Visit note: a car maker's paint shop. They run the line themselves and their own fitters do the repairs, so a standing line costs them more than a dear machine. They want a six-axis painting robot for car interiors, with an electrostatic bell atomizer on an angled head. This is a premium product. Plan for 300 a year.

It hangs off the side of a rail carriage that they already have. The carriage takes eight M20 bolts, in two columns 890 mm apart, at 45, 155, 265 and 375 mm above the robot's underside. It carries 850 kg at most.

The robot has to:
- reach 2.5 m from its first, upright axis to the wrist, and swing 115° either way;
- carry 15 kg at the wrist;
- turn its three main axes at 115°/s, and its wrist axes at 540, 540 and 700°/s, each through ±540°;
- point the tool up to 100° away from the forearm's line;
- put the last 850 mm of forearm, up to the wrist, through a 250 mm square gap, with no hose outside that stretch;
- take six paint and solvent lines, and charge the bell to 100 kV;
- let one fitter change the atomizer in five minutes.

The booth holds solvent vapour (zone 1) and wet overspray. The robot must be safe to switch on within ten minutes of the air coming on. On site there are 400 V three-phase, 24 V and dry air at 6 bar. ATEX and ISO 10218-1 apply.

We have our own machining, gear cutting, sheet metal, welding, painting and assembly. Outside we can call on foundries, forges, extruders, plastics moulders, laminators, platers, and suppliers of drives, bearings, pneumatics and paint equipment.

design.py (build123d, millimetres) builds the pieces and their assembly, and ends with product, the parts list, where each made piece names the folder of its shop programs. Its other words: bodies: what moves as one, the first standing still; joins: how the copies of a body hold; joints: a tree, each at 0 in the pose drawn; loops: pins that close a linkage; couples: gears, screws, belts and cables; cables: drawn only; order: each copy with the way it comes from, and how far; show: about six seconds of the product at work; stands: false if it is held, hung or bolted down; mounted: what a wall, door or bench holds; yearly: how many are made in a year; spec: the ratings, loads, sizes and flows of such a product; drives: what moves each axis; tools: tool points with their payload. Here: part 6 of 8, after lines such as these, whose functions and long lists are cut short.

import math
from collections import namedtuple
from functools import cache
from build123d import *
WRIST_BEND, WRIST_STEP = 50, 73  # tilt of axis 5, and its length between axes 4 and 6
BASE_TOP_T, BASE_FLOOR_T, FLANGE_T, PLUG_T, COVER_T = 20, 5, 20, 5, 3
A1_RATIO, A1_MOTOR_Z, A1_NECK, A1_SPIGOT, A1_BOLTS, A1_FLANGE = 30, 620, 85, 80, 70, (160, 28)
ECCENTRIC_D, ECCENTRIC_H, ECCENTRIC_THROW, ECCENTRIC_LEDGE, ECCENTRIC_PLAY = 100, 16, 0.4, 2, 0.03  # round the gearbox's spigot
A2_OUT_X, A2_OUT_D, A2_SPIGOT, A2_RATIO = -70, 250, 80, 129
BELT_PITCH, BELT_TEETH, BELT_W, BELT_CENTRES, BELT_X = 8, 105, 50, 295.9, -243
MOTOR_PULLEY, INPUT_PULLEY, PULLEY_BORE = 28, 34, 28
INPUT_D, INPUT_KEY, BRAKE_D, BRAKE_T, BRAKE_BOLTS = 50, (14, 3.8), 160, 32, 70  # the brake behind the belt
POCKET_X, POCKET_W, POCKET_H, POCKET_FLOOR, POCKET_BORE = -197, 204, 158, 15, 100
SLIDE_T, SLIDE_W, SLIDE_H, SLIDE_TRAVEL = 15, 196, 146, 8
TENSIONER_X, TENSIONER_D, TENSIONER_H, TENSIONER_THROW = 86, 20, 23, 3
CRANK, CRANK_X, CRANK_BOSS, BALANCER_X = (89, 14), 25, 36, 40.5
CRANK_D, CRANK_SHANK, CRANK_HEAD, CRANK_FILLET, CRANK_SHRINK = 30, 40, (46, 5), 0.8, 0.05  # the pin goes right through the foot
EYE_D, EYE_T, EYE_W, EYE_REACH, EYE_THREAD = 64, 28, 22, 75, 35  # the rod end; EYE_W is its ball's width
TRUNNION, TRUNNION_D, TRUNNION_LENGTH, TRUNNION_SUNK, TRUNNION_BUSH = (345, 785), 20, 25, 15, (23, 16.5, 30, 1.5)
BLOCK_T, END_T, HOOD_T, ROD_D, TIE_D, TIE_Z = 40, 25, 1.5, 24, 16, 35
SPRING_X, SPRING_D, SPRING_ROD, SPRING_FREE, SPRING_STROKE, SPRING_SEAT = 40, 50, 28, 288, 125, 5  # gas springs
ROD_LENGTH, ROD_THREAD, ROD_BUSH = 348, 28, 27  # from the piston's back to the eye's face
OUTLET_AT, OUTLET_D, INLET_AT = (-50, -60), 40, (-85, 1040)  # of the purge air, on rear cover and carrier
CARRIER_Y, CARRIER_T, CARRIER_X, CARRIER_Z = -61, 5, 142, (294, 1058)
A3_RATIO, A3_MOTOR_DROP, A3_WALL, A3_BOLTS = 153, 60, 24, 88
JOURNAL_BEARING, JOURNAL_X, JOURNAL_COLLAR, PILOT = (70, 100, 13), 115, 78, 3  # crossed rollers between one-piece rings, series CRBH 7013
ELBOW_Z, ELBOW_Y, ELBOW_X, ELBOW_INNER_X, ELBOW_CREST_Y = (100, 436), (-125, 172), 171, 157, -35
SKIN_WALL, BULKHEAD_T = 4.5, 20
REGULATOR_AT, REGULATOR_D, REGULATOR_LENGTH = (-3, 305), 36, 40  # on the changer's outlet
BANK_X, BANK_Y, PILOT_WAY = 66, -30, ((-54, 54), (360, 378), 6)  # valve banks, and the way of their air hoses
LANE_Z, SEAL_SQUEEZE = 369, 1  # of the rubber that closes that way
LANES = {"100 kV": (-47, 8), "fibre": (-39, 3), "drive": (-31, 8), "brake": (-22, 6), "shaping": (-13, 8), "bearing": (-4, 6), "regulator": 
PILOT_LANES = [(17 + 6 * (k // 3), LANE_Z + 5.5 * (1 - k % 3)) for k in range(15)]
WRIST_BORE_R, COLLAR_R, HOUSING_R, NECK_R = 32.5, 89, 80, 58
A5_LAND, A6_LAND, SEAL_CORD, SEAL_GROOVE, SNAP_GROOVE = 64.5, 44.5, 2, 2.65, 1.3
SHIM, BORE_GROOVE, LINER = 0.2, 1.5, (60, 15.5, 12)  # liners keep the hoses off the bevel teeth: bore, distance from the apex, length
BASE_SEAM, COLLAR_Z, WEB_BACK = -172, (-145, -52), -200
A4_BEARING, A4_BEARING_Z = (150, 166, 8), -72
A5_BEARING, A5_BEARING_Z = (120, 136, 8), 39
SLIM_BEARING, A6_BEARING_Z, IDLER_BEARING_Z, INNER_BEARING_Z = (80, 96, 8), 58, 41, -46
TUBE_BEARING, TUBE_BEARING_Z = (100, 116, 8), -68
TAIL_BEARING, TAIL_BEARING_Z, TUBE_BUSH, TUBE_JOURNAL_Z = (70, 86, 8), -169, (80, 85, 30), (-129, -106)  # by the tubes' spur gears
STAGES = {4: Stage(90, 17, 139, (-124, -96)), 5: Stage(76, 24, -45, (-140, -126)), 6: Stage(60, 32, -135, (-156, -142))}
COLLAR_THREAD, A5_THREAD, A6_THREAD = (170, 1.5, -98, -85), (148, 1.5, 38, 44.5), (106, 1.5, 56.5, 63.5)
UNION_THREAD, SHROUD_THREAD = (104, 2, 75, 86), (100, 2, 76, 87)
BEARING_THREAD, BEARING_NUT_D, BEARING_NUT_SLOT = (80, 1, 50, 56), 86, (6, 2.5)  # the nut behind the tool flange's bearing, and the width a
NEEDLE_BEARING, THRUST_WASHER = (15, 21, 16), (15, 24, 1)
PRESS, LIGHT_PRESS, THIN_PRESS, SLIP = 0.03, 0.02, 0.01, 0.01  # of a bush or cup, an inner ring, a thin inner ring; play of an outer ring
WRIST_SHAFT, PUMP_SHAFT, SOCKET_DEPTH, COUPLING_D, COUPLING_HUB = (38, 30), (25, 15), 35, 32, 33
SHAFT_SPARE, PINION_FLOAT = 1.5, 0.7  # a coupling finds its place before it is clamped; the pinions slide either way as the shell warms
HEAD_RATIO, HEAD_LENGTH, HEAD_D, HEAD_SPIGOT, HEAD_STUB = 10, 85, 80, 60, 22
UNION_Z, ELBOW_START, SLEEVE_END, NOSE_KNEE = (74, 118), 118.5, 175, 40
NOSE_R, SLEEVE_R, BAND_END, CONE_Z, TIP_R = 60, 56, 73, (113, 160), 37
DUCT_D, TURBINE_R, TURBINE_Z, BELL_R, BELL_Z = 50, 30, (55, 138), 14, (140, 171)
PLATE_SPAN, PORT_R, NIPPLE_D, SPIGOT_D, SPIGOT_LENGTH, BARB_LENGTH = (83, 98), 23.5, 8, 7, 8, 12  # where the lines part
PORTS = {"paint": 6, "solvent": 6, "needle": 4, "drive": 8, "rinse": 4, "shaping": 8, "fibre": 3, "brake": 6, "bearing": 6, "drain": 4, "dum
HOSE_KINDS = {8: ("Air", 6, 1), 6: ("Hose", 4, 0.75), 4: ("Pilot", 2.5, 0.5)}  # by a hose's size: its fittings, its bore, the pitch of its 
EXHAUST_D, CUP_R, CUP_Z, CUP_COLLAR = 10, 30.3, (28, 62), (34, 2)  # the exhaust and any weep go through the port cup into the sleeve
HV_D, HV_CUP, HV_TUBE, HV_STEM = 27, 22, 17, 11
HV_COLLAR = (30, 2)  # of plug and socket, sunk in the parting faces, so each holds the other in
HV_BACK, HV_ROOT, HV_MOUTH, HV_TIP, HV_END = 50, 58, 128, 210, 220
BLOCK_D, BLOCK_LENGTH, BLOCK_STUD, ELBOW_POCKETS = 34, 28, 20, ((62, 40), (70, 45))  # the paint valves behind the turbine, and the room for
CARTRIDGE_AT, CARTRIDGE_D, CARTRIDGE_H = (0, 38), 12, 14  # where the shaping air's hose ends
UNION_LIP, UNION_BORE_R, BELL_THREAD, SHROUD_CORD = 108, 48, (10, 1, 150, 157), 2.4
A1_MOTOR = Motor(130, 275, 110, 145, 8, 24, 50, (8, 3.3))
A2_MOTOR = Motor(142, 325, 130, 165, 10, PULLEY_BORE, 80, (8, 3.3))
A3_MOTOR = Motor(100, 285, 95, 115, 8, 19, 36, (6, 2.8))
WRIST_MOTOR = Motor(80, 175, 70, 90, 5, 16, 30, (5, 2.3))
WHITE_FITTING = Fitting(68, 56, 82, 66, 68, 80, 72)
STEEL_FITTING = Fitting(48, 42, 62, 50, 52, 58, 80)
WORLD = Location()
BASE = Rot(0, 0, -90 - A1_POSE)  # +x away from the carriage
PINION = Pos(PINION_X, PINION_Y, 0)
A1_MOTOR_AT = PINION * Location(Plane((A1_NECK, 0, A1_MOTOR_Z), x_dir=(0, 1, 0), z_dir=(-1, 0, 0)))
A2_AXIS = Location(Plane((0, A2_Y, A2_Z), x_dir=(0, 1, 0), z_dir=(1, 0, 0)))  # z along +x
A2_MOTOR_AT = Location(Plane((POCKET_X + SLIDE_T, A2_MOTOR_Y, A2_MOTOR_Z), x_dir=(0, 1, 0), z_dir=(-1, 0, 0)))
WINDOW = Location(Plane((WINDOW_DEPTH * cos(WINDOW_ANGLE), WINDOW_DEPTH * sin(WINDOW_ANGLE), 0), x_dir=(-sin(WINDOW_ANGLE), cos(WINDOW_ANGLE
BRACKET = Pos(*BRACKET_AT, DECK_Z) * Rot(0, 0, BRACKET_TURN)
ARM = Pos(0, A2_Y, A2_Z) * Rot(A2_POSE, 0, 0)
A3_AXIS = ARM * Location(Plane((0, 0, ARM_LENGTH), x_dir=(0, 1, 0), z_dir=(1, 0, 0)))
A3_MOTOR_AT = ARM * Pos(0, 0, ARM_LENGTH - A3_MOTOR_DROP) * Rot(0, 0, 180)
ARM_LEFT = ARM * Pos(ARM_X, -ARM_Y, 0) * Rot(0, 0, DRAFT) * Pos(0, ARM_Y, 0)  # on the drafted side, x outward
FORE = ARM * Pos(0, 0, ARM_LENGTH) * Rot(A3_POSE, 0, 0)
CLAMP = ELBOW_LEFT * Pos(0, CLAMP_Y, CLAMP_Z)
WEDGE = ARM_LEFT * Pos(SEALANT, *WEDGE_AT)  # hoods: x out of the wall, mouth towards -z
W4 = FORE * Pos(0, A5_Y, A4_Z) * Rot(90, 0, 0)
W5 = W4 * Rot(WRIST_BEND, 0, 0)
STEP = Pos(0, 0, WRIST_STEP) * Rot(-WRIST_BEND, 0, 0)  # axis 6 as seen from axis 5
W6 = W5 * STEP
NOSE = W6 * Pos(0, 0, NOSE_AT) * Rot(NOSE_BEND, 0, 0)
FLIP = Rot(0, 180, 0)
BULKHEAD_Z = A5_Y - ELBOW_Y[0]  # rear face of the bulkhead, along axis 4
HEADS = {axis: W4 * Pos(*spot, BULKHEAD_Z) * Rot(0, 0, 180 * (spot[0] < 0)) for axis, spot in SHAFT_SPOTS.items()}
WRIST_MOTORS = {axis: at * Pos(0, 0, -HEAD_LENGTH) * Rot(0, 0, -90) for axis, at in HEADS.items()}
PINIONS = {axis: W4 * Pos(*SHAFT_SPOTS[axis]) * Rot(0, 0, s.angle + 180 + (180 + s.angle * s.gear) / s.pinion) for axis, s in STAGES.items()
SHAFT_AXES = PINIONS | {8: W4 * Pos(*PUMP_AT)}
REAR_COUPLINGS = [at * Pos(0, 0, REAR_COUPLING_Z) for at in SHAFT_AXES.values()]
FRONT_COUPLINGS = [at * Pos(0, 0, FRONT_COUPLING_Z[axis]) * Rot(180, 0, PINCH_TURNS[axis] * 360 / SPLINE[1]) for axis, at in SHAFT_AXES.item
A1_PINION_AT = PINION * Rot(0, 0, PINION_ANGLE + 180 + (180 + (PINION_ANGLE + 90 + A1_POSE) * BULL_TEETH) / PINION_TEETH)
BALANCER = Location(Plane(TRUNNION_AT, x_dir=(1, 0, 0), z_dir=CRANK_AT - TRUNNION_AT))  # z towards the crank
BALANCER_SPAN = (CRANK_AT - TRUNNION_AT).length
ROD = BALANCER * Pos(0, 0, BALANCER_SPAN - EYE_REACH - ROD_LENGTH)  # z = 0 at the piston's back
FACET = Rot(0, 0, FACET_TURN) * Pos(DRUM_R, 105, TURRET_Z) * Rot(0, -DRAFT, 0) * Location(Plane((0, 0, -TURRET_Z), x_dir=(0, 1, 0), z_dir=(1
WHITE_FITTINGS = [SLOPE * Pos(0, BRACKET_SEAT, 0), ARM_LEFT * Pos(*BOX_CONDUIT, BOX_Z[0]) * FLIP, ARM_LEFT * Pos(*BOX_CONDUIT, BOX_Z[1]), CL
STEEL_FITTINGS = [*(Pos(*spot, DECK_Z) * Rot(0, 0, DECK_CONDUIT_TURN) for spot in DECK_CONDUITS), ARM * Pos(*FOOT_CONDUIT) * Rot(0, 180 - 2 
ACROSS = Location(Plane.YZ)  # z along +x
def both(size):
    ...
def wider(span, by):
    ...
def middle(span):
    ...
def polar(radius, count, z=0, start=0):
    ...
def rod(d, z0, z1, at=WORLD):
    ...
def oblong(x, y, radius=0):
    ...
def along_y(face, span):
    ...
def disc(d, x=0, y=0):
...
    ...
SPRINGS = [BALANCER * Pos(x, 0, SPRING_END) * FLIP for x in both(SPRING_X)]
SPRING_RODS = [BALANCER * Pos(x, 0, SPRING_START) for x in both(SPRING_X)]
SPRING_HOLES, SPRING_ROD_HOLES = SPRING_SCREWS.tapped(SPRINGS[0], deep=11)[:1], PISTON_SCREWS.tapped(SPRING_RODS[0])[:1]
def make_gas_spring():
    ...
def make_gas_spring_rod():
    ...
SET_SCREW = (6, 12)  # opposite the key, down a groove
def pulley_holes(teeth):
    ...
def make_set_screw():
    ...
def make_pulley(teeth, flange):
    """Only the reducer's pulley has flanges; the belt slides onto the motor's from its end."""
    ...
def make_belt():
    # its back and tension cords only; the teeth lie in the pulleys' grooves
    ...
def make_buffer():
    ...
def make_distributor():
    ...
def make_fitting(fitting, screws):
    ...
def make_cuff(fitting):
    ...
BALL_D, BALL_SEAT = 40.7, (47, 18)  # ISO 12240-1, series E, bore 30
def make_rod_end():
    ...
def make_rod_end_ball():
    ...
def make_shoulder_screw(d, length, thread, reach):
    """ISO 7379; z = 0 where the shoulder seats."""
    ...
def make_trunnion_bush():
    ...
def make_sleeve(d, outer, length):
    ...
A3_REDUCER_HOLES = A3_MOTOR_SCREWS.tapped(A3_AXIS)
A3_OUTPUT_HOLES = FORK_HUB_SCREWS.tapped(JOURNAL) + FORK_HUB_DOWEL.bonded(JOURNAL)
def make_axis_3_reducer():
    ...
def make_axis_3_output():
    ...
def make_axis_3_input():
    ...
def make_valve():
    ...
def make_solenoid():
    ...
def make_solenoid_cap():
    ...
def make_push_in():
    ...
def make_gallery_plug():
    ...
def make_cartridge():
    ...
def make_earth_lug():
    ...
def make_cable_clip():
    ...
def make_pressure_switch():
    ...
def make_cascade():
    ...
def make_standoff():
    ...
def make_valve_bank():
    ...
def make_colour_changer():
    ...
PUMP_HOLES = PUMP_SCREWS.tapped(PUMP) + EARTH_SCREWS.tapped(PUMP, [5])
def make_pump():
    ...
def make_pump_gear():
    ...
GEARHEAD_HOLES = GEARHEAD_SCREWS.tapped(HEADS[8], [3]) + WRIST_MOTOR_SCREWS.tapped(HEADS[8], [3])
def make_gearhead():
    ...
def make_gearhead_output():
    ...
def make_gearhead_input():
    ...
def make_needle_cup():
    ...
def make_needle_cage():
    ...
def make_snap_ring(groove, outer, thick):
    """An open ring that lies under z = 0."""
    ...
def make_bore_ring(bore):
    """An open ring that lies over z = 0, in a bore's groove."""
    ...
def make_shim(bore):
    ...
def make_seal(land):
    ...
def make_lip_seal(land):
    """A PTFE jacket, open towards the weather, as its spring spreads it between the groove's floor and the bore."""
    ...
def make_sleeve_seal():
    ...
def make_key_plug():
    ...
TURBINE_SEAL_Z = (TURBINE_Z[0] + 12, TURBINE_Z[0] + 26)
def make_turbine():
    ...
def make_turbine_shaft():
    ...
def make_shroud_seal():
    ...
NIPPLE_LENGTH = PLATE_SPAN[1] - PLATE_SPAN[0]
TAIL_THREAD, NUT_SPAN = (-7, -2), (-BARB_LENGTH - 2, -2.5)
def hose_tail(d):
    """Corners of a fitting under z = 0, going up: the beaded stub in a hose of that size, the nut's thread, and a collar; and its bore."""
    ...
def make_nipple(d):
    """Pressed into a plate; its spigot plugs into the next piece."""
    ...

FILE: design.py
@cache
def make_barb(d):
    (tail, bore), body, end = hose_tail(d), SPIGOT_D / 2 + 0.04, ELBOW_START - PLATE_SPAN[1] - SPIGOT_LENGTH
    return one(turned([*tail, (body, 0), (body, end), (bore, end)]))


@cache
def make_hose_nut(d):
    """Its cone squeezes the hose onto the stub's bead."""
    (mouth, top), r = NUT_SPAN, d / 2
    return one(turned([(r + 0.1, mouth), (r + 2, mouth, 0.5), (r + 2, top), (r + 1, top), (r + 1, TAIL_THREAD[0] - 0.5), (r + 0.4, TAIL_THREAD[0] - 0.5), (r, 2 - BARB_LENGTH)]))

def make_exhaust_nipple():
    body, spigot, bore, end = EXHAUST_D / 2 + 0.04, EXHAUST_D / 2 - 0.02, EXHAUST_D / 2 - 0.75, NIPPLE_LENGTH + SPIGOT_LENGTH
    return one(turned([(bore, 0), (body, 0), (body, NIPPLE_LENGTH), (spigot, NIPPLE_LENGTH), (spigot, end, 0.4), (bore, end)]))


@cache
def make_ferrule():
    return one(turned([(0, -BARB_LENGTH), (2.5, -BARB_LENGTH), (2.5, 0), (NIPPLE_D / 2 + 0.04, 0), (NIPPLE_D / 2 + 0.04, NIPPLE_LENGTH), (3.48, NIPPLE_LENGTH), (3.48, NIPPLE_LENGTH + SPIGOT_LENGTH), (0, NIPPLE_LENGTH + SPIGOT_LENGTH)], 0.3))


def make_fibre_end():
    return one(rod(5, -BARB_LENGTH, 0), rod(SPIGOT_D + 0.08, 0, ELBOW_START - PLATE_SPAN[1] - SPIGOT_LENGTH))


def make_contact_pin():
    return one(rod(5, -BARB_LENGTH, 0), rod(NIPPLE_D + 0.08, 0, NIPPLE_LENGTH - 2), rod(3, 0, NIPPLE_LENGTH))


def make_high_voltage_socket():
    """Moulded onto its cable, whose core runs unbroken to the stem's tip."""
    collar = turned(ring(HV_D / 2, HV_COLLAR[0] / 2, PLATE_SPAN[1] - HV_COLLAR[1], PLATE_SPAN[1]))
    cup = [(0, HV_BACK), (HV_CUP / 2, HV_BACK, 3), (HV_CUP / 2, HV_MOUTH, 0.5), (HV_TUBE / 2, HV_MOUTH, 0.5), (HV_TUBE / 2, HV_ROOT)]
    return one(turned([*cup, (HV_STEM / 2, HV_ROOT), (HV_STEM / 2, HV_TIP, 2), (0, HV_TIP)]), turned(ring(HV_CUP / 2, HV_D / 2 + 0.04, *PLATE_SPAN)), collar)


def make_high_voltage_plug():
    bore, tube, skirt, roof = HV_STEM / 2 + 0.05, HV_TUBE / 2 - 0.05, HV_CUP / 2 + 0.05, HV_MOUTH + 0.5
    nested = [(0, HV_TIP), (bore, HV_TIP), (bore, HV_ROOT + 0.5, 0.5), (tube, HV_ROOT + 0.5, 0.5), (tube, roof), (skirt, roof), (skirt, PLATE_SPAN[1], 0.5)]
    collar = [(HV_COLLAR[0] / 2, PLATE_SPAN[1]), *((r, PLATE_SPAN[1] + HV_COLLAR[1]) for r in (HV_COLLAR[0] / 2, HV_D / 2 + 0.04))]
    return one(turned([*nested, *collar, (HV_D / 2 + 0.04, roof + 5, 2), (tube, roof + 5), (tube, HV_END, 2), (0, HV_END)]))


BLOCK_BACK = NOSE_KNEE - BLOCK_LENGTH
BLOCK_PORTS = {name: at[:2] for name, at in zip(("paint", "needle", "rinse", "solvent", "drain", "dump"), polar(11, 6))}


def make_paint_valves():
    ports = [rod(PORTS[name] + 0.1, BLOCK_BACK, BLOCK_BACK + 8, Pos(*at)) for name, at in BLOCK_PORTS.items()]
    return one(turned(ring(0, BLOCK_D / 2, BLOCK_BACK, NOSE_KNEE), 1), rod(BLOCK_STUD, *BLOCK_THREAD[2:]), less=[*ports, rod(4.05, NOSE_KNEE, TURBINE_Z[0])])


def make_regulator():
    return one(turned(ring(0, REGULATOR_D / 2, 0, REGULATOR_LENGTH), 2), rod(10, -10, 0))


def make_purge_inlet():
    return one(rod(10, -CARRIER_T, 0), hexagon(14, (0, 7)), rod(12, 7, 22), less=[rod(1.5, -CARRIER_T, 22), rod(6.2, 10, 22)])


def make_purge_outlet():
    body = turned([(12, -22), (OUTLET_D / 2, -22, 1), (OUTLET_D / 2, 0), (30, 0), (30, 28, 3), (0, 28), (0, 20), (12, 20)])
    return one(body, less=[rod(12, -31, 31, Pos(0, 0, 12) * ACROSS)])


def make_outlet_nut():
    return one(hexagon(48, (-COVER_T - 6, -COVER_T)), less=[rod(OUTLET_D, -COVER_T - 6, -COVER_T)])


def make_bulkhead_seal():
    x, z, corner = PILOT_WAY
    lanes = [disc(d, across, LANE_Z) for across, d in LANES.values()] + [disc(4, *at) for at in PILOT_LANES]
    return one(along_y(oblong(wider(x, SEAL_SQUEEZE), wider(z, SEAL_SQUEEZE), corner + SEAL_SQUEEZE) - lanes, (ELBOW_Y[0] - BULKHEAD_T, ELBOW_Y[0])))


# ================================================================ assembly
TRUNNIONS = [BALANCER * Rot(0, 90 * side, 0) for side in (-1, 1)]
EYE = BALANCER * Pos(0, 0, BALANCER_SPAN)
PULLEYS = [A2_MOTOR_AT * Pos(0, 0, POCKET_X + SLIDE_T - BELT_X), A2_AXIS * Pos(0, 0, BELT_X)]
SET_SCREWS = [at * Rot(0, -90, 0) * Pos(0, 0, PULLEY_BORE / 2 - 0.01 + SET_SCREW[1]) for at in PULLEYS]
JOURNAL_BEARING_AT = A3_AXIS * Pos(0, 0, JOURNAL_X)
SLIM_BEARINGS = [W4 * Pos(0, 0, INNER_BEARING_Z), W5 * Pos(0, 0, IDLER_BEARING_Z), W6 * Pos(0, 0, A6_BEARING_Z)]
A4_BEARING_AT, A5_BEARING_AT, TUBE_BEARING_AT = W4 * Pos(0, 0, A4_BEARING_Z), W5 * Pos(0, 0, A5_BEARING_Z), W4 * Pos(0, 0, TUBE_BEARING_Z)
TAIL_BEARING_AT = W4 * Pos(0, 0, TAIL_BEARING_Z)
NEEDLES = [at * Pos(0, 0, z) for axis, at in PINIONS.items() for z in (WEB_BACK, WEB_FRONT[axis] - NEEDLE_BEARING[2])]
THRUST_WASHERS = [at * Pos(0, 0, z) for axis, at in PINIONS.items() for z in (WEB_BACK - THRUST_WASHER[2], WEB_FRONT[axis])]
LINERS = [at * Pos(0, 0, LINER[1]) for at in (W4 * FLIP, W5, W5 * Pos(0, 0, WRIST_STEP) * FLIP, W6)]
PILOT_PORTS = [name for name, d in PORTS.items() if d == 4]
PLATE_PORTS = {name: W6 * Pos(*at, PLATE_SPAN[0]) for name, at in PORT_SPOTS.items()}
BASE_PORTS = {name: W6 * Pos(*at, ELBOW_START) * FLIP for name, at in PORT_SPOTS.items()}
HOLDER_PORTS = {name: NOSE * Pos(*at, NOSE_KNEE) for name, at in TURBINE_SPOTS.items()}
BARBS = {d: [BASE_PORTS[name] for name in PORTS if PORTS[name] == d] for d in HOSE_KINDS}
NIPPLES = {d: [ports[name] for ports in (PLATE_PORTS, HOLDER_PORTS) for name in ports if PORTS.get(name) == d] for d in HOSE_KINDS}  # those in the port plate first
SCREWED = {  # all go in with medium thread lock; those that are named for it get the strong grade
    "Window seat screw": SEAT_SCREWS,
    "Side cover screw": SIDE_SCREWS,
    "Plug plate screw": PLUG_PLATE_SCREWS,
    "Socket screw": SOCKET_SCREWS,
    "Coupler screw": COUPLER_SCREWS,
    "Guide screw": GUIDE_SCREWS,
    "Bull gear screw": BULL_SCREWS,
    "Stop screw": STOP_SCREWS,
    "Ring screw": RING_SCREWS,
    "Turret screw": TURRET_SCREWS,
    "Cheek screw, thread lock": CHEEK_SCREWS,
    "Shell screw, thread lock": SHELL_SCREWS,
    "Axis 1 gearbox screw": A1_GEARBOX_SCREWS,
    "Axis 1 motor screw": A1_MOTOR_SCREWS,
    "Axis 2 case screw, thread lock": A2_CASE_SCREWS,
    "Axis 2 motor screw": A2_MOTOR_SCREWS,
    "Slide screw": SLIDE_SCREWS,
    "Tensioner screw": TENSIONER_SCREW,
    "Brake screw": BRAKE_SCREWS,
    "Spring screw": SPRING_SCREWS,
    "Piston screw": PISTON_SCREWS,
    "Hatch screw": HATCH_SCREWS,
    "Window screw": WINDOW_SCREWS,
    "Port screw": PORT_SCREWS,
    "Buffer screw": BUFFER_SCREWS,
    "Post screw": POST_SCREWS,
    "Earth screw": EARTH_SCREWS,
    "Clip screw": CLIP_SCREWS,
    "Root screw": ROOT_SCREWS,
    "Elbow block screw": ELBOW_BLOCK_SCREWS,
    "Bracket screw": BRACKET_SCREWS,
    "Hose plate screw": HOSE_PLATE_SCREWS,
    "Panel screw": PANEL_SCREWS,
    "Distributor screw": DISTRIBUTOR_SCREWS,
    "Foot screw": FOOT_SCREWS,
    "Crank screw": CRANK_SCREW,
    "Tie screw": TIE_SCREWS,
    "Anchor screw": ANCHOR_SCREWS,
    "Balancer hood screw": HOOD_SCREWS,
    "Tube screw": TUBE_SCREWS,
    "Head screw, thread lock": HEAD_SCREWS,
    "Pad screw": PAD_SCREWS,
    "Frame screw": FRAME_SCREWS,
    "Rear cover screw": REAR_SCREWS,
    "Back screw": BACK_SCREWS,
    "Carrier screw": CARRIER_SCREWS,
    "Manifold screw": MANIFOLD_SCREWS,
    "Valve screw": VALVE_SCREWS,
    "Hose block screw": HOSE_BLOCK_SCREWS,
    "Switch screw": SWITCH_SCREWS,
    "Cascade screw": CASCADE_SCREWS,
    "Box screw": BOX_SCREWS,
    "Conduit hood screw": CONDUIT_HOOD_SCREWS,
    "Hose gland screw": WHITE_SCREWS,
    "Cable gland screw": STEEL_SCREWS,
    "Axis 3 case screw": A3_CASE_SCREWS,
    "Axis 3 motor screw": A3_MOTOR_SCREWS,
    "Fork hub screw": FORK_HUB_SCREWS,
    "Journal screw": JOURNAL_SCREWS,
    "Fork screw": FORK_SCREWS,
    "Bulkhead screw": BULKHEAD_SCREWS,
    "Top plate screw": TOP_SCREWS,
    "Bank screw": BANK_SCREWS,
    "Hood stud": STUD_SCREWS,
    "Keeper screw": KEEPER_SCREWS,
    "Clamp screw": CLAMP_SCREWS,
    "Comb screw": COMB_SCREWS,
    "Gearhead screw": GEARHEAD_SCREWS,
    "Wrist motor screw": WRIST_MOTOR_SCREWS,
    "Coupling screw": COUPLING_SCREWS,
    "Changer screw": CHANGER_SCREWS,
    "Pump foot screw": PUMP_FOOT_SCREWS,
    "Pump screw": PUMP_SCREWS,
    "Saddle screw": SADDLE_SCREWS,
    "Board screw": BOARD_SCREWS,
    "Axis 4 gear screw, thread lock": A4_GEAR_SCREWS,
    "Axis 5 ring screw, thread lock": A5_RING_SCREWS,
    "Atomizer screw": ATOMIZER_SCREWS,
    "Holder screw": HOLDER_SCREWS,
    "Port plate screw": PORT_PLATE_SCREWS,
    "Angle screw": ANGLE_SCREWS,
    "Shelf screw": SHELF_SCREWS,
    "Shaft guide screw": SHAFT_GUIDE_SCREWS,
    "Hood screw": FOOT_STUDS,
}
WASHED = {"Foot washer": FOOT_SCREWS, "Fork hub washer": FORK_HUB_SCREWS, "Shelf washer": SHELF_SCREWS}
DOWELLED = {
    "Bull gear dowel": BULL_DOWELS,
    "Plate dowel": PLATE_DOWELS,
    "Cheek dowel": CHEEK_DOWELS,
    "Tube dowel": TUBE_DOWELS,
    "Head dowel": HEAD_DOWELS,
    "Bulkhead dowel": BULKHEAD_DOWELS,
    "Shelf dowel": SHELF_DOWELS,
    "Nose pin": NOSE_PINS,
    "Root pin": ROOT_PINS,
    "Axis 5 ring dowel": A5_RING_DOWEL,
    "Atomizer dowel": ATOMIZER_DOWEL,
    "Fork dowel": FORK_DOWELS,
    "Root dowel": ROOT_DOWELS,
    "Foot dowel": FOOT_DOWEL,
    "Fork hub dowel": FORK_HUB_DOWEL,
    "Axis 1 gearbox dowel": A1_GEARBOX_DOWEL,
    "Axis 3 case dowel": A3_CASE_DOWEL,
}

if __name__ == "__main__":
    assembly = Compound(children=[
        BASE * make_base_top(),  # Base top-1
        BASE * make_base_shell(),  # Base shell-1
        BASE * make_base_floor(),  # Base floor-1
        BASE * make_window_seat(),  # Window seat-1
        BASE * make_base_window_cover(),  # Base window cover-1
        BASE * make_carriage_flange(),  # Carriage flange-1
        BASE * make_media_guide(),  # Media guide-1
        BASE * make_bull_gear(),  # Bull gear-1
        *[at * make_side_cover() for at in SIDE_COVERS],  # Side cover
        PLUG_PLATE * make_plug_plate(),  # Plug plate-1
        *[at * make_socket() for at in SOCKETS],  # Socket
        COUPLER * make_coupler(),  # Media coupler-1
        PURGE_NOZZLE * make_purge_nozzle(),  # Purge nozzle-1
        *[at * make_floor_plug() for at in FLOOR_PLUGS],  # Floor plug
        *[at * make_stop_block() for at in STOPS],  # Stop block
        *[at * make_damper() for at in DAMPERS],  # Stop buffer
        BASE * make_slewing_ring(False),  # Slewing outer ring-1
        WORLD * make_slewing_ring(True),  # Slewing inner ring-1
        WORLD * make_turret_plate(),  # Turret plate-1
        WORLD * make_turret_cheek(),  # Turret cheek-1
        WORLD * make_turret_shell(),  # Turret shell-1
        WORLD * make_turret_seal(),  # Turret seal-1
        HOSE_ENTRY * make_hose_entry(),  # Hose entry-1
        GREASE_NOZZLE * make_grease_nozzle(),  # Grease nozzle-1
        GREASE_NIPPLE * make_grease_nipple(),  # Grease nipple-1
        PINION * make_axis_1_gearbox(),  # Axis 1 gearbox-1
        ECCENTRIC * Pos(ECCENTRIC_THROW, 0, 0) * make_mesh_eccentric(),  # Mesh eccentric-1
        A1_PINION_AT * make_axis_1_output(),  # Axis 1 output-1
        A1_MOTOR_AT * make_axis_1_input(),  # Axis 1 input-1
        A1_PINION_AT * make_axis_1_pinion(),  # Axis 1 pinion-1
        A1_MOTOR_AT * make_stator(A1_MOTOR),  # Axis 1 stator-1
        A1_MOTOR_AT * make_rotor(A1_MOTOR),  # Axis 1 rotor-1
        A1_MOTOR_AT * make_brake(A1_MOTOR),  # Axis 1 brake-1
        A1_MOTOR_AT * make_resolver(A1_MOTOR),  # Axis 1 resolver-1
        A2_AXIS * make_axis_2_reducer(),  # Axis 2 reducer-1
        A2_OUTPUT_AT * make_axis_2_output(),  # Axis 2 output-1
        A2_AXIS * make_axis_2_input(),  # Axis 2 input-1
        A2_AXIS * make_input_brake(),  # Input brake-1
        A2_AXIS * make_input_brake_disc(),  # Input brake disc-1
        A2_MOTOR_AT * make_stator(A2_MOTOR),  # Axis 2 stator-1
        A2_MOTOR_AT * make_rotor(A2_MOTOR),  # Axis 2 rotor-1
        A2_MOTOR_AT * make_brake(A2_MOTOR),  # Axis 2 brake-1
        A2_MOTOR_AT * make_resolver(A2_MOTOR),  # Axis 2 resolver-1
        PULLEYS[0] * make_pulley(MOTOR_PULLEY, 0),  # Motor pulley-1
        PULLEYS[1] * make_pulley(INPUT_PULLEY, 3),  # Reducer pulley-1
        *[at * make_set_screw() for at in SET_SCREWS],  # Set screw, thread lock
        WORLD * make_belt(),  # Belt-1
        SLIDE * make_motor_slide(),  # Motor slide-1
        TENSIONER * make_tensioner(),  # Belt eccentric-1
        FACET * make_belt_hatch(),  # Belt hatch-1
        WINDOW * make_window_cover(),  # Window cover-1
        WORLD * make_port_cover(),  # Port cover-1
        *[at * make_buffer() for at in (FRONT_BUFFER, REAR_BUFFER)],  # Arm buffer

        WORLD * make_stop_post(),  # Stop post-1
        BRACKET * make_hose_plate(),  # Hose plate-1
        BRACKET * make_hose_bracket(),  # Hose bracket-1
        PANEL * make_air_panel(),  # Air panel-1
        *[at * make_distributor() for at in (DISTRIBUTOR, HOSE_BLOCK, ELBOW_BLOCK)],  # Distributor
        BALANCER * make_balancer_block(),  # Balancer block-1
        BALANCER * make_balancer_end(),  # Balancer end-1
        BALANCER * make_balancer_hood(),  # Balancer hood-1
        *[BALANCER * Pos(0, y, 0) * make_tie_rod() for y in both(TIE_Z)],  # Tie rod
        ROD * make_piston(),  # Piston-1
        ROD * make_piston_rod(),  # Piston rod-1
        *[at * make_gas_spring() for at in SPRINGS],  # Gas spring
        *[at * make_gas_spring_rod() for at in SPRING_RODS],  # Gas spring rod
        BALANCER * Pos(0, 0, END_Z) * make_sleeve(ROD_D + 0.05, ROD_BUSH + 2 * PRESS, END_T),  # Rod bush-1
        EYE * make_rod_end(),  # Rod end-1
        EYE * ACROSS * make_rod_end_ball(),  # Rod end ball-1
        CRANK_PIN * make_crank_pin(),  # Crank pin-1
        CRANK_PIN * Pos(0, 0, BALANCER_X + EYE_W / 2) * make_sleeve(*CRANK_WASHER),  # Crank washer-1
        *[at * Pos(0, 0, TRUNNION_SEAT) * make_shoulder_screw(TRUNNION_D, TRUNNION_SUNK + TRUNNION_LENGTH, 16, 22) for at in TRUNNIONS],  # Trunnion screw
        *[at * Pos(0, 0, BUSH_SEAT) * make_trunnion_bush() for at in TRUNNIONS],  # Trunnion bush
        ARM * make_arm_foot(),  # Arm foot-1
        ARM * make_arm_tube(),  # Arm tube-1
        ARM * make_arm_head(),  # Arm head-1
        ARM * make_valve_frame(),  # Valve frame-1
        CARRIER * make_valve_carrier(),  # Valve carrier-1
        CARRIER * make_manifold(),  # Manifold-1
        *[at * make_valve() for at in VALVES],  # Proportional valve
        *[at * make_solenoid() for at in SOLENOIDS],  # Solenoid valve
        *[at * make_solenoid_cap() for at in SOLENOIDS],  # Solenoid plug
        *[at * make_push_in() for at in PUSH_INS + INLETS],  # Push-in fitting
        *[at * make_gallery_plug() for at in PLUGS],  # Gallery plug
        *[at * make_earth_lug() for at in EARTHS],  # Earth lug
        *[at * make_cable_clip() for at in CLIPS],  # Cable clip
        SWITCH * make_pressure_switch(),  # Pressure switch-1
        PURGE_INLET * make_purge_inlet(),  # Purge inlet-1
        PURGE_OUTLET * make_purge_outlet(),  # Purge outlet-1
        PURGE_OUTLET * make_outlet_nut(),  # Outlet nut-1
        CASCADE * make_cascade(),  # Cascade-1
        *[at * make_standoff() for at in STANDOFFS],  # Standoff
        SPEED_BOARD_AT * make_speed_board(),  # Speed board-1
        DRIVER_BOARD_AT * make_driver_board(),  # Driver board-1
        REAR_COVER * make_rear_cover(),  # Rear cover-1
        ARM_LEFT * make_hose_box(),  # Hose box-1
        WEDGE * make_conduit_wedge(),  # Conduit wedge-1
        *[at * make_conduit_hood() for at in HOODS[1:]],  # Conduit hood
        *[ARM * Rot(0, 0, turn) * make_stop_pad() for turn in (0, 180)],  # Stop pad
        *[at * make_fitting(WHITE_FITTING, WHITE_SCREWS) for at in WHITE_FITTINGS],  # Hose gland
        *[at * make_cuff(WHITE_FITTING) for at in WHITE_FITTINGS],  # Hose cuff
        *[at * make_fitting(STEEL_FITTING, STEEL_SCREWS) for at in STEEL_FITTINGS],  # Cable gland
        *[at * make_cuff(STEEL_FITTING) for at in STEEL_FITTINGS],  # Cable cuff
        A3_AXIS * make_axis_3_reducer(),  # Axis 3 reducer-1
        JOURNAL * make_axis_3_output(),  # Axis 3 output-1
        A3_MOTOR_AT * make_axis_3_input(),  # Axis 3 input-1
        A3_MOTOR_AT * make_stator(A3_MOTOR),  # Axis 3 stator-1
        A3_MOTOR_AT * make_rotor(A3_MOTOR),  # Axis 3 rotor-1
        A3_MOTOR_AT * make_brake(A3_MOTOR),  # Axis 3 brake-1
        A3_MOTOR_AT * make_resolver(A3_MOTOR),  # Axis 3 resolver-1
        JOURNAL_BEARING_AT * make_bearing_ring(JOURNAL_BEARING, False),  # Journal outer ring-1
        JOURNAL_BEARING_AT * make_bearing_ring(JOURNAL_BEARING, True),  # Journal inner ring-1
        JOURNAL * make_drive_fork(),  # Drive fork-1
        JOURNAL * make_idle_fork(),  # Idle fork-1
        JOURNAL * make_journal(),  # Journal-1
        FORE * make_elbow_housing(),  # Elbow housing-1
        FORE * make_top_plate(),  # Top plate-1
        *[at * make_hood_keeper() for at in KEEPERS],  # Hood keeper
        FORE * make_bulkhead(),  # Bulkhead-1
        FORE * make_forearm_shell(),  # Forearm shell-1
        FORE * make_root_flange(),  # Root flange-1
        FORE * make_root_bond(),  # Root bond-1
        FORE * make_nose_bond(),  # Nose bond-1
        *[FORE * Location(way) * make_key_plug() for way in key_ways()],  # Key plug
        FORE * make_shelf(),  # Shelf-1
        FORE * make_shelf_rib(),  # Shelf rib-1
        FORE * make_shelf_angle(),  # Shelf angle-1
        FORE * make_shaft_guide(),  # Shaft guide-1
        FORE * make_bulkhead_seal(),  # Bulkhead seal-1
        REGULATOR * make_regulator(),  # Paint regulator-1
        FORE * make_colour_changer(),  # Colour changer-1
        FORE * make_pump_bracket(),  # Pump bracket-1
        FORE * make_hose_saddle(),  # Hose saddle-1
        *[at * make_valve_bank() for at in BANKS],  # Valve bank
        CLAMP * make_clamp_bracket(),  # Clamp bracket-1
        CLAMP * make_hose_comb(),  # Hose comb-1
        PUMP * make_pump(),  # Pump-1
        PUMP * make_pump_gear(),  # Pump gear-1
        *[at * make_gearhead() for at in HEADS.values()],  # Gearhead
        *[at * Pos(0, 0, BULKHEAD_Z) * make_gearhead_output() for at in SHAFT_AXES.values()],  # Gearhead output
        *[at * make_gearhead_input() for at in WRIST_MOTORS.values()],  # Gearhead input
        *[at * make_stator(WRIST_MOTOR) for at in WRIST_MOTORS.values()],  # Wrist stator
        *[at * make_rotor(WRIST_MOTOR) for at in WRIST_MOTORS.values()],  # Wrist rotor
        *[at * make_brake(WRIST_MOTOR) for at in WRIST_MOTORS.values()],  # Wrist brake
        *[at * make_resolver(WRIST_MOTOR) for at in WRIST_MOTORS.values()],  # Wrist resolver
        *[at * make_coupling() for at in REAR_COUPLINGS + FRONT_COUPLINGS],  # Coupling
        *[at * Pos(0, 0, COUPLING_HUB) * make_wrist_shaft() for at in REAR_COUPLINGS[:3]],  # Wrist shaft
        REAR_COUPLINGS[3] * Pos(0, 0, COUPLING_HUB) * make_pump_shaft(),  # Pump shaft-1
        W4 * make_wrist_base(),  # Wrist base-1
        W4 * make_sleeve_seal(),  # Sleeve seal-1
        W4 * make_collar(),  # Collar-1
        W4 * make_wrist_bend(),  # Wrist bend-1
        W4 * make_axis_4_gear(),  # Axis 4 gear-1
        W4 * make_axis_5_tube(),  # Axis 5 tube-1
        W4 * make_axis_6_tube(),  # Axis 6 tube-1
        PINIONS[4] * make_axis_4_pinion(),  # Axis 4 pinion-1
        PINIONS[5] * make_axis_5_pinion(),  # Axis 5 pinion-1
        PINIONS[6] * make_axis_6_pinion(),  # Axis 6 pinion-1
        *[at * make_needle_cup() for at in NEEDLES],  # Needle cup
        *[at * make_needle_cage() for at in NEEDLES],  # Needle cage
        *[at * make_sleeve(*THRUST_WASHER) for at in THRUST_WASHERS],  # Thrust washer
        *[at * Pos(0, 0, -PINION_FLOAT) * make_snap_ring(14.3, 20, 1) for at in THRUST_WASHERS[::2]],  # Circlip
        TAIL_BEARING_AT * make_bearing_ring(TAIL_BEARING, False),  # Tail outer ring-1
        TAIL_BEARING_AT * make_bearing_ring(TAIL_BEARING, True),  # Tail inner ring-1
        TAIL_BEARING_AT * Pos(0, 0, TAIL_BEARING[2]) * make_bore_ring(TAIL_SEAT),  # Tail bore ring-1
        W4 * Pos(0, 0, STAGES[5].z[0]) * make_sleeve(*TUBE_BUSH),  # Tube bush-1
        TUBE_BEARING_AT * make_shim(TUBE_BEARING[1]),  # Large shim-1
        *[at * make_shim(SLIM_BEARING[1]) for at in SLIM_BEARINGS[::2]],  # Small shim
        TUBE_BEARING_AT * Pos(0, 0, TUBE_BEARING[2]) * make_bore_ring(TUBE_BEARING[1]),  # Large bore ring-1
        SLIM_BEARINGS[0] * Pos(0, 0, SLIM_BEARING[2]) * make_bore_ring(SLIM_BEARING[1]),  # Small bore ring-1
        *[at * make_wrist_liner() for at in LINERS],  # Wrist liner
        W4 * GREASE_WAY * make_gallery_plug(),  # Grease plug-1
        A4_BEARING_AT * make_bearing_ring(A4_BEARING, False),  # Axis 4 outer ring-1
        A4_BEARING_AT * make_bearing_ring(A4_BEARING, True),  # Axis 4 inner ring-1
        A5_BEARING_AT * make_bearing_ring(A5_BEARING, False),  # Axis 5 outer ring-1
        A5_BEARING_AT * make_bearing_ring(A5_BEARING, True),  # Axis 5 inner ring-1
        TUBE_BEARING_AT * make_bearing_ring(TUBE_BEARING, False),  # Tube outer ring-1
        TUBE_BEARING_AT * make_bearing_ring(TUBE_BEARING, True),  # Tube inner ring-1
        *[at * make_bearing_ring(SLIM_BEARING, False) for at in SLIM_BEARINGS],  # Slim outer ring
        *[at * make_bearing_ring(SLIM_BEARING, True) for at in SLIM_BEARINGS],  # Slim inner ring
        *[at * make_snap_ring(SLIM_BEARING[0] - 2, SLIM_BEARING[0] + 5, 1.2) for at in SLIM_BEARINGS[:2]],  # Small retaining ring
        TUBE_BEARING_AT * make_snap_ring(TUBE_BEARING[0] - 2, TUBE_BEARING[0] + 5, 1.2),  # Large retaining ring-1
        W4 * Pos(0, 0, A4_SEAL_Z) * make_lip_seal(HOUSING_R),  # Axis 4 seal-1
        W5 * Pos(0, 0, A5_SEAL_Z) * make_lip_seal(A5_LAND),  # Axis 5 seal-1
        W6 * Pos(0, 0, A6_SEAL_Z) * make_lip_seal(A6_LAND),  # Axis 6 seal-1
        W5 * make_wrist_knuckle(),  # Wrist knuckle-1
        W5 * make_axis_5_nut(),  # Axis 5 nut-1
        W5 * make_axis_5_ring(),  # Axis 5 ring-1
        W5 * make_idler(),  # Idler-1
        W6 * make_axis_6_nut(),  # Axis 6 nut-1
        W6 * make_tool_flange(),  # Tool flange-1
        W6 * make_bearing_nut(),  # Bearing nut-1
        W6 * make_union_nut(),  # Union nut-1
        W6 * make_port_plate(),  # Port plate-1
        W6 * make_port_cup(),  # Port cup-1
        *[at * make_nipple(8) for at in NIPPLES[8]],  # Air nipple
        *[at * make_nipple(6) for at in NIPPLES[6]],  # Hose nipple
        *[at * make_nipple(4) for at in NIPPLES[4]],  # Pilot nipple
        *[at * make_barb(8) for at in BARBS[8]],  # Air barb
        *[at * make_barb(6) for at in BARBS[6]],  # Hose barb
        *[at * make_barb(4) for at in BARBS[4]],  # Pilot barb
        *[at * make_hose_nut(8) for at in BARBS[8] + NIPPLES[8]],  # Air nut
        *[at * make_hose_nut(6) for at in BARBS[6] + NIPPLES[6]],  # Hose nut
        *[at * make_hose_nut(4) for at in BARBS[4] + NIPPLES[4]],  # Pilot nut
        PLATE_PORTS["exhaust"] * make_exhaust_nipple(),  # Exhaust nipple-1
        *[ports["fibre"] * make_ferrule() for ports in (PLATE_PORTS, HOLDER_PORTS)],  # Fibre ferrule
        BASE_PORTS["fibre"] * make_fibre_end(),  # Fibre end-1
        W6 * make_high_voltage_socket(),  # High-voltage socket-1
        W6 * make_high_voltage_plug(),  # High-voltage plug-1
        HOLDER_PORTS["100 kV"] * make_contact_pin(),  # Contact pin-1
        NOSE * make_paint_valves(),  # Paint valves-1
        *[NOSE * Pos(0, 0, z) * make_seal(TURBINE_R) for z in TURBINE_SEAL_Z],  # Turbine seal
        NOSE * Pos(0, 0, middle((BAND_END, SHROUD_THREAD[2]))) * make_shroud_seal(),  # Shroud seal-1
        W6 * make_atomizer_base(),  # Atomizer base-1
        W6 * make_atomizer_elbow(),  # Atomizer elbow-1
        NOSE * make_turbine_holder(),  # Turbine holder-1
        NOSE * make_turbine(),  # Turbine-1
        NOSE * make_turbine_shaft(),  # Turbine shaft-1
        NOSE * make_shroud(),  # Shroud-1
        NOSE * make_bell_cup(),  # Bell cup-1
        NOSE * make_bell_insert(),  # Bell insert-1
        NOSE * Pos(*CARTRIDGE_AT, NOSE_KNEE) * make_cartridge(),  # Hose cartridge-1
        *SEAT_SCREWS.copies(),  # Window seat screw
        *SIDE_SCREWS.copies(),  # Side cover screw
        *PLUG_PLATE_SCREWS.copies(),  # Plug plate screw
        *SOCKET_SCREWS.copies(),  # Socket screw
        *COUPLER_SCREWS.copies(),  # Coupler screw
        *GUIDE_SCREWS.copies(),  # Guide screw
        *BULL_SCREWS.copies(),  # Bull gear screw
        *BULL_DOWELS.copies(),  # Bull gear dowel
        *STOP_SCREWS.copies(),  # Stop screw
        *RING_SCREWS.copies(),  # Ring screw
        *TURRET_SCREWS.copies(),  # Turret screw
        *PLATE_DOWELS.copies(),  # Plate dowel
        *CHEEK_SCREWS.copies(),  # Cheek screw, thread lock
        *CHEEK_DOWELS.copies(),  # Cheek dowel
        *SHELL_SCREWS.copies(),  # Shell screw, thread lock
        *A1_GEARBOX_SCREWS.copies(),  # Axis 1 gearbox screw
        *A1_GEARBOX_DOWEL.copies(),  # Axis 1 gearbox dowel
        *A1_MOTOR_SCREWS.copies(),  # Axis 1 motor screw
        *A2_CASE_SCREWS.copies(),  # Axis 2 case screw, thread lock
        *A2_MOTOR_SCREWS.copies(),  # Axis 2 motor screw
        *SLIDE_SCREWS.copies(),  # Slide screw
        *TENSIONER_SCREW.copies(),  # Tensioner screw
        *BRAKE_SCREWS.copies(),  # Brake screw
        *SPRING_SCREWS.copies(),  # Spring screw
        *PISTON_SCREWS.copies(),  # Piston screw
        *HATCH_SCREWS.copies(),  # Hatch screw
        *WINDOW_SCREWS.copies(),  # Window screw
        *PORT_SCREWS.copies(),  # Port screw
        *BUFFER_SCREWS.copies(),  # Buffer screw
        *POST_SCREWS.copies(),  # Post screw
        *EARTH_SCREWS.copies(),  # Earth screw
        *CLIP_SCREWS.copies(),  # Clip screw
        *ROOT_SCREWS.copies(),  # Root screw
        *ELBOW_BLOCK_SCREWS.copies(),  # Elbow block screw
        *ROOT_DOWELS.copies(),  # Root dowel
        *BRACKET_SCREWS.copies(),  # Bracket screw
        *HOSE_PLATE_SCREWS.copies(),  # Hose plate screw
        *PANEL_SCREWS.copies(),  # Panel screw
        *DISTRIBUTOR_SCREWS.copies(),  # Distributor screw
        *FOOT_SCREWS.copies(),  # Foot screw
        *FOOT_SCREWS.washers(),  # Foot washer
        *FOOT_DOWEL.copies(),  # Foot dowel
        *CRANK_SCREW.copies(),  # Crank screw
        *TIE_SCREWS.copies(),  # Tie screw
        *ANCHOR_SCREWS.copies(),  # Anchor screw
        *HOOD_SCREWS.copies(),  # Balancer hood screw
        *TUBE_SCREWS.copies(),  # Tube screw
        *TUBE_DOWELS.copies(),  # Tube dowel
        *HEAD_SCREWS.copies(),  # Head screw, thread lock
        *HEAD_DOWELS.copies(),  # Head dowel
        *PAD_SCREWS.copies(),  # Pad screw
        *FRAME_SCREWS.copies(),  # Frame screw
        *REAR_SCREWS.copies(),  # Rear cover screw
        *BACK_SCREWS.copies(),  # Back screw
        *CARRIER_SCREWS.copies(),  # Carrier screw
        *MANIFOLD_SCREWS.copies(),  # Manifold screw
        *VALVE_SCREWS.copies(),  # Valve screw
        *HOSE_BLOCK_SCREWS.copies(),  # Hose block screw
        *SWITCH_SCREWS.copies(),  # Switch screw

        *CASCADE_SCREWS.copies(),  # Cascade screw
        *BOX_SCREWS.copies(),  # Box screw
        *CONDUIT_HOOD_SCREWS.copies(),  # Conduit hood screw
        *WHITE_SCREWS.copies(),  # Hose gland screw
        *STEEL_SCREWS.copies(),  # Cable gland screw
        *A3_CASE_SCREWS.copies(),  # Axis 3 case screw
        *A3_CASE_DOWEL.copies(),  # Axis 3 case dowel
        *A3_MOTOR_SCREWS.copies(),  # Axis 3 motor screw
        *FORK_HUB_SCREWS.copies(),  # Fork hub screw
        *FORK_HUB_SCREWS.washers(),  # Fork hub washer
        *FORK_HUB_DOWEL.copies(),  # Fork hub dowel
        *JOURNAL_SCREWS.copies(),  # Journal screw
        *FORK_SCREWS.copies(),  # Fork screw
        *BULKHEAD_SCREWS.copies(),  # Bulkhead screw
        *BULKHEAD_DOWELS.copies(),  # Bulkhead dowel
        *TOP_SCREWS.copies(),  # Top plate screw
        *BANK_SCREWS.copies(),  # Bank screw
        *STUD_SCREWS.copies(),  # Hood stud
        *KEEPER_SCREWS.copies(),  # Keeper screw
        *CLAMP_SCREWS.copies(),  # Clamp screw
        *COMB_SCREWS.copies(),  # Comb screw
        *GEARHEAD_SCREWS.copies(),  # Gearhead screw
        *WRIST_MOTOR_SCREWS.copies(),  # Wrist motor screw
        *COUPLING_SCREWS.copies(),  # Coupling screw
        *SHELF_DOWELS.copies(),  # Shelf dowel
        *NOSE_PINS.copies(),  # Nose pin
        *ROOT_PINS.copies(),  # Root pin
        *A5_RING_DOWEL.copies(),  # Axis 5 ring dowel
        *PORT_PLATE_SCREWS.copies(),  # Port plate screw
        *ANGLE_SCREWS.copies(),  # Angle screw
        *SHELF_SCREWS.copies(),  # Shelf screw
        *SHELF_SCREWS.washers(),  # Shelf washer
        *SHAFT_GUIDE_SCREWS.copies(),  # Shaft guide screw
        *FOOT_STUDS.copies(),  # Hood screw
        *CHANGER_SCREWS.copies(),  # Changer screw
        *PUMP_FOOT_SCREWS.copies(),  # Pump foot screw
        *PUMP_SCREWS.copies(),  # Pump screw
        *SADDLE_SCREWS.copies(),  # Saddle screw
        *BOARD_SCREWS.copies(),  # Board screw
        *A4_GEAR_SCREWS.copies(),  # Axis 4 gear screw, thread lock
        *A5_RING_SCREWS.copies(),  # Axis 5 ring screw, thread lock
        *ATOMIZER_SCREWS.copies(),  # Atomizer screw
        *ATOMIZER_DOWEL.copies(),  # Atomizer dowel
        *HOLDER_SCREWS.copies(),  # Holder screw
        *FORK_DOWELS.copies(),  # Fork dowel
    ])


# ================================================================ the product
CREAM, GREY, BLACK, BRIGHT, ZINC = "#c9c6ae paint", "#77777c paint", "black plastic", "aluminium", "zinc steel"
STEEL, GEAR_STEEL, STAINLESS, ALLOY, CASTING, SHEET_ALLOY = "mild steel S235", "case-hardening steel 16MnCr5", "stainless steel 304", "aluminium 6061-T6", "aluminium A356", "aluminium 5052-H32"
ACETAL, LAMINATE = "acetal (POM)", "phenolic laminate"


def spot(frame, *point):
    return [round(v, 3) for v in (frame * Pos(*point)).position]


def heading(frame, way):
    return [round(v, 6) for v in seen(frame, (0, 0, 0), way, WORLD)[1]]


def thread(male, d, pitch, start, end):
    """A thread on a piece's own z axis."""
    return {"male": male, "d": d, "pitch": pitch, "from": [0, 0, start], "to": [0, 0, end]}


def taps(holes):
    return [{"male": False, "d": h.tap, "pitch": PITCHES[h.tap], "from": spot(WORLD, h.at), "to": spot(WORLD, h.at + h.along * h.thread)} for h in holes if h.tap]


def moved(listed, frame):
    return listed | {end: spot(frame, *listed[end]) for end in ("from", "to")}


def made(material, finish, *names, **more):
    return {name: {"folder": name.lower().replace(" ", "_"), "material": material, "finish": finish, **more} for name in names}


def bought(name, finish, grams, material="steel", **more):
    return {"bought": name, "finish": finish, "material": material, "grams": grams, **more}


def unit(name, finish, parts):
    """The parts of one bought unit: piece, grams, tapped holes."""
    return {piece: bought(name, finish, grams, **({"threads": taps(holes[0])} if holes else {})) for piece, grams, *holes in parts}


def servomotor(label, motor, torque, kilos):
    name = f"AC servomotor, {motor.frame} frame, {torque} N m, 400 V, purged through an orifice and a flame trap, with multi-turn absolute resolver and 24 V brake of {round(1.2 * torque)} N m"
    return unit(name, "#1c1c1e paint", [(f"{label} {part}", round(kilos * share)) for part, share in (("stator", 590), ("rotor", 220), ("brake", 140), ("resolver", 50))])


def bearing(label, kind, size, grams):
    return unit(f"{kind} {size[0]} x {size[1]} x {size[2]}", "steel", [(f"{label} outer ring", grams // 2), (f"{label} inner ring", grams // 2)])


TURBINE = "air turbine motor on air bearings, 60000 rpm, with paint tube, speed pick-up, taper seat and spindle lock"
ROD_END = f"hydraulic rod end, female M{ROD_D} x 2, with lined spherical bearing {CRANK_D} x {BALL_SEAT[0]} x {EYE_W}, 65 kN"
HV_JOINT = "high-voltage plug and socket with nested tubes, 100 kV, greased"
PURGE_VALVE = f"purge outlet valve M{OUTLET_D}, opens at 3 mbar, with spark barrier, flow contact, reference port and lock nut"
GAS_SPRING = f"nitrogen gas spring {SPRING_D} x {SPRING_FREE}, stroke {SPRING_STROKE}, charged to 7500 N, 10500 N closed"
PIECES = {
    **made(STEEL, CREAM, "Base top", "Base shell", "Base floor", "Carriage flange", "Side cover", "Base window cover"),
    **made(STEEL, ZINC, "Window seat", "Plug plate", "Motor slide", "Tie rod", "Balancer block", "Balancer end", "Piston", "Stop block"),
    **made(STEEL, CREAM, "Stop post", "Hose box"),
    **made("steel C45", "steel", "Bull gear", "Journal", "Coupling", "Mesh eccentric"),
    **made("steel C45", "chrome", "Piston rod", threads=[thread(True, ROD_D, 2, 0, END_T), thread(True, ROD_D, 2, ROD_LENGTH, ROD_LENGTH + ROD_THREAD)]),
    **made(CASTING, CREAM, "Turret cheek", "Turret shell", "Arm foot", "Arm tube", "Arm head", "Elbow housing", "Conduit wedge", "Conduit hood"),
    **made(ALLOY, CREAM, "Drive fork", "Idle fork"),
    **made(ALLOY, BRIGHT, "Turret plate", "Bulkhead", "Root flange"),
    **made(ALLOY, "#8b888e anodised aluminium", "Manifold"),
    **made(SHEET_ALLOY, CREAM, "Belt hatch", "Rear cover", "Balancer hood", "Port cover"),
    **made(SHEET_ALLOY, GREY, "Window cover", "Valve frame"),
    **made(SHEET_ALLOY, "#55555a paint", "Valve carrier"),
    **made(STAINLESS, "stainless steel", "Hose plate", "Hose bracket", "Air panel", "Top plate", "Hood keeper", "Clamp bracket", "Pump bracket", "Shelf angle"),
    **made("TPU", "#e6c51c plastic", "Stop pad"),
    **made("PA12", CREAM, "Hose saddle"),
    **made(ALLOY, "#1c1c1e anodised aluminium", "Hose comb"),
    **made("PBT-GF30", CREAM, "Forearm shell"),
    **made(LAMINATE, "#77746c plastic", "Shelf", "Shelf rib", "Shaft guide"),
    **made(ACETAL, "white plastic", "Media guide", "Wrist liner"),
    **made("FR4", "green", "Speed board", "Driver board"),
    **made(GEAR_STEEL, "steel", "Axis 1 pinion", "Axis 4 pinion", "Axis 5 pinion", "Axis 6 pinion", "Axis 4 gear", "Axis 5 tube", "Axis 6 tube", "Axis 5 ring", "Idler"),
    **made(GEAR_STEEL, "steel", "Tool flange", threads=[thread(True, *UNION_THREAD), thread(True, *BEARING_THREAD)]),
    **made("steel C45", "steel", "Bearing nut", threads=[thread(False, *BEARING_NUT_THREAD)]),
    **made(ALLOY, CREAM, "Wrist base", threads=[thread(True, *COLLAR_THREAD)]),
    **made(ALLOY, BRIGHT, "Collar", threads=[thread(False, *COLLAR_THREAD)]),
    **made(CASTING, BRIGHT, "Wrist bend", threads=[moved(thread(True, *A5_THREAD), TILT)]),
    **made(CASTING, BRIGHT, "Wrist knuckle", threads=[moved(thread(True, *A6_THREAD), STEP)]),
    **made(STAINLESS, "chrome", "Axis 5 nut", threads=[thread(False, *A5_THREAD)]),
    **made(STAINLESS, "chrome", "Axis 6 nut", threads=[thread(False, *A6_THREAD)]),
    **made(ACETAL, "#2b2b2b plastic", "Union nut", threads=[thread(False, *UNION_THREAD)]),
    **made(ACETAL, BLACK, "Port plate", "Atomizer base", "Atomizer elbow"),
    **made(ACETAL, BLACK, "Turbine holder", threads=[thread(True, *SHROUD_THREAD)]),
    **made(ACETAL, BLACK, "Shroud", threads=[thread(False, *SHROUD_THREAD)]),
    **made("aluminium 7075-T6", BRIGHT, "Bell cup", threads=[thread(False, *BELL_THREAD)]),
    **made("aluminium 7075-T6", BRIGHT, "Bell insert"),
    **made("alloy steel 42CrMo4", "steel", "Crank pin"),
    **made(ACETAL, "white plastic", "Port cup"),
    **unit("slewing ring, four-point ball bearing, 630 x 800, preloaded and sealed", "#101012 paint", [("Slewing outer ring", 26000), ("Slewing inner ring", 42000)]),
    **unit(f"right-angle planetary gearbox {A1_RATIO}:1, 450 N m, 3 arcmin", "#3a3d42 paint", [("Axis 1 gearbox", 15000, A1_GEARBOX_HOLES), ("Axis 1 output", 4200), ("Axis 1 input", 600)]),
    **unit(f"cycloidal reducer {A2_RATIO}:1, 3200 N m, with main bearings and seal", "steel", [("Axis 2 reducer", 24000, A2_REDUCER_HOLES), ("Axis 2 output", 29000, A2_OUTPUT_HOLES), ("Axis 2 input", 1000)]),
    **unit(f"right-angle cycloidal reducer {A3_RATIO}:1, 1100 N m, with main bearings and seal", "steel", [("Axis 3 reducer", 13000, A3_REDUCER_HOLES), ("Axis 3 output", 7500, A3_OUTPUT_HOLES), ("Axis 3 input", 250)]),
    **unit(f"planetary gearbox {HEAD_RATIO}:1, 80 frame, 40 N m", BRIGHT, [("Gearhead", 1500, GEARHEAD_HOLES), ("Gearhead output", 500), ("Gearhead input", 120)]),
    **servomotor("Axis 1", A1_MOTOR, 15, 16),
    **servomotor("Axis 2", A2_MOTOR, 24, 24),
    **servomotor("Axis 3", A3_MOTOR, 10, 10),
    **servomotor("Wrist", WRIST_MOTOR, 3.2, 4),
    **unit(f"spring-applied holding brake 24 V 24 W, 32 N m, bore {INPUT_D} with keyway", "blackened steel", [("Input brake", 3200), ("Input brake disc", 600)]),
    **unit(GAS_SPRING, "blackened steel", [("Gas spring", 1250, SPRING_HOLES), ("Gas spring rod", 450, SPRING_ROD_HOLES)]),
    **unit("gear metering pump, 3 cm3 a turn, stainless, with a bypass valve that opens at 16 bar", "stainless steel", [("Pump", 1300, PUMP_HOLES), ("Pump gear", 200)]),
    **bearing("Journal", "sealed crossed roller bearing", JOURNAL_BEARING, 350),
    **bearing("Tail", "sealed thin-section ball bearing", TAIL_BEARING, 90),
    **bearing("Axis 4", "crossed roller bearing", A4_BEARING, 200),
    **bearing("Axis 5", "crossed roller bearing", A5_BEARING, 170),
    **bearing("Tube", "crossed roller bearing", TUBE_BEARING, 140),
    **bearing("Slim", "crossed roller bearing", SLIM_BEARING, 110),
    **{
        name: bought(f"filament-wound glass-epoxy torque tube {d} x {bore}, cut to {shaft_length(axis):g}", "#9aa27a plastic", round(0.0015 * (d**2 - bore**2) * shaft_length(axis)), "epoxy")
        for name, axis, (d, bore) in (("Wrist shaft", 4, WRIST_SHAFT), ("Pump shaft", 8, PUMP_SHAFT))
    },
    "Turbine": bought(TURBINE, BRIGHT, 520, "aluminium"),
    "Turbine shaft": bought(TURBINE, "steel", 190, threads=[thread(True, *BELL_THREAD)]),
    "Motor pulley": bought(f"timing pulley HTD 8M, {MOTOR_PULLEY} teeth, {BELT_W} wide, no flanges, bore {PULLEY_BORE} with keyway", "blackened steel", 1250, threads=taps(pulley_holes(MOTOR_PULLEY))),
    "Reducer pulley": bought(f"timing pulley HTD 8M, {INPUT_PULLEY} teeth, {BELT_W} wide, bore {PULLEY_BORE} with keyway", "blackened steel", 2000, threads=taps(pulley_holes(INPUT_PULLEY))),
    "Set screw, thread lock": {"bought": f"ISO4026 M{SET_SCREW[0]}x{SET_SCREW[1]}", "finish": "blackened steel"},
    "Belt": bought(f"timing belt HTD {BELT_TEETH * BELT_PITCH}-8M-{BELT_W}", "black rubber", 240, "rubber CR"),
    "Belt eccentric": bought(f"eccentric spacer {TENSIONER_D} x {TENSIONER_H} with hexagon, throw {TENSIONER_THROW}, for M8", ZINC, 45),
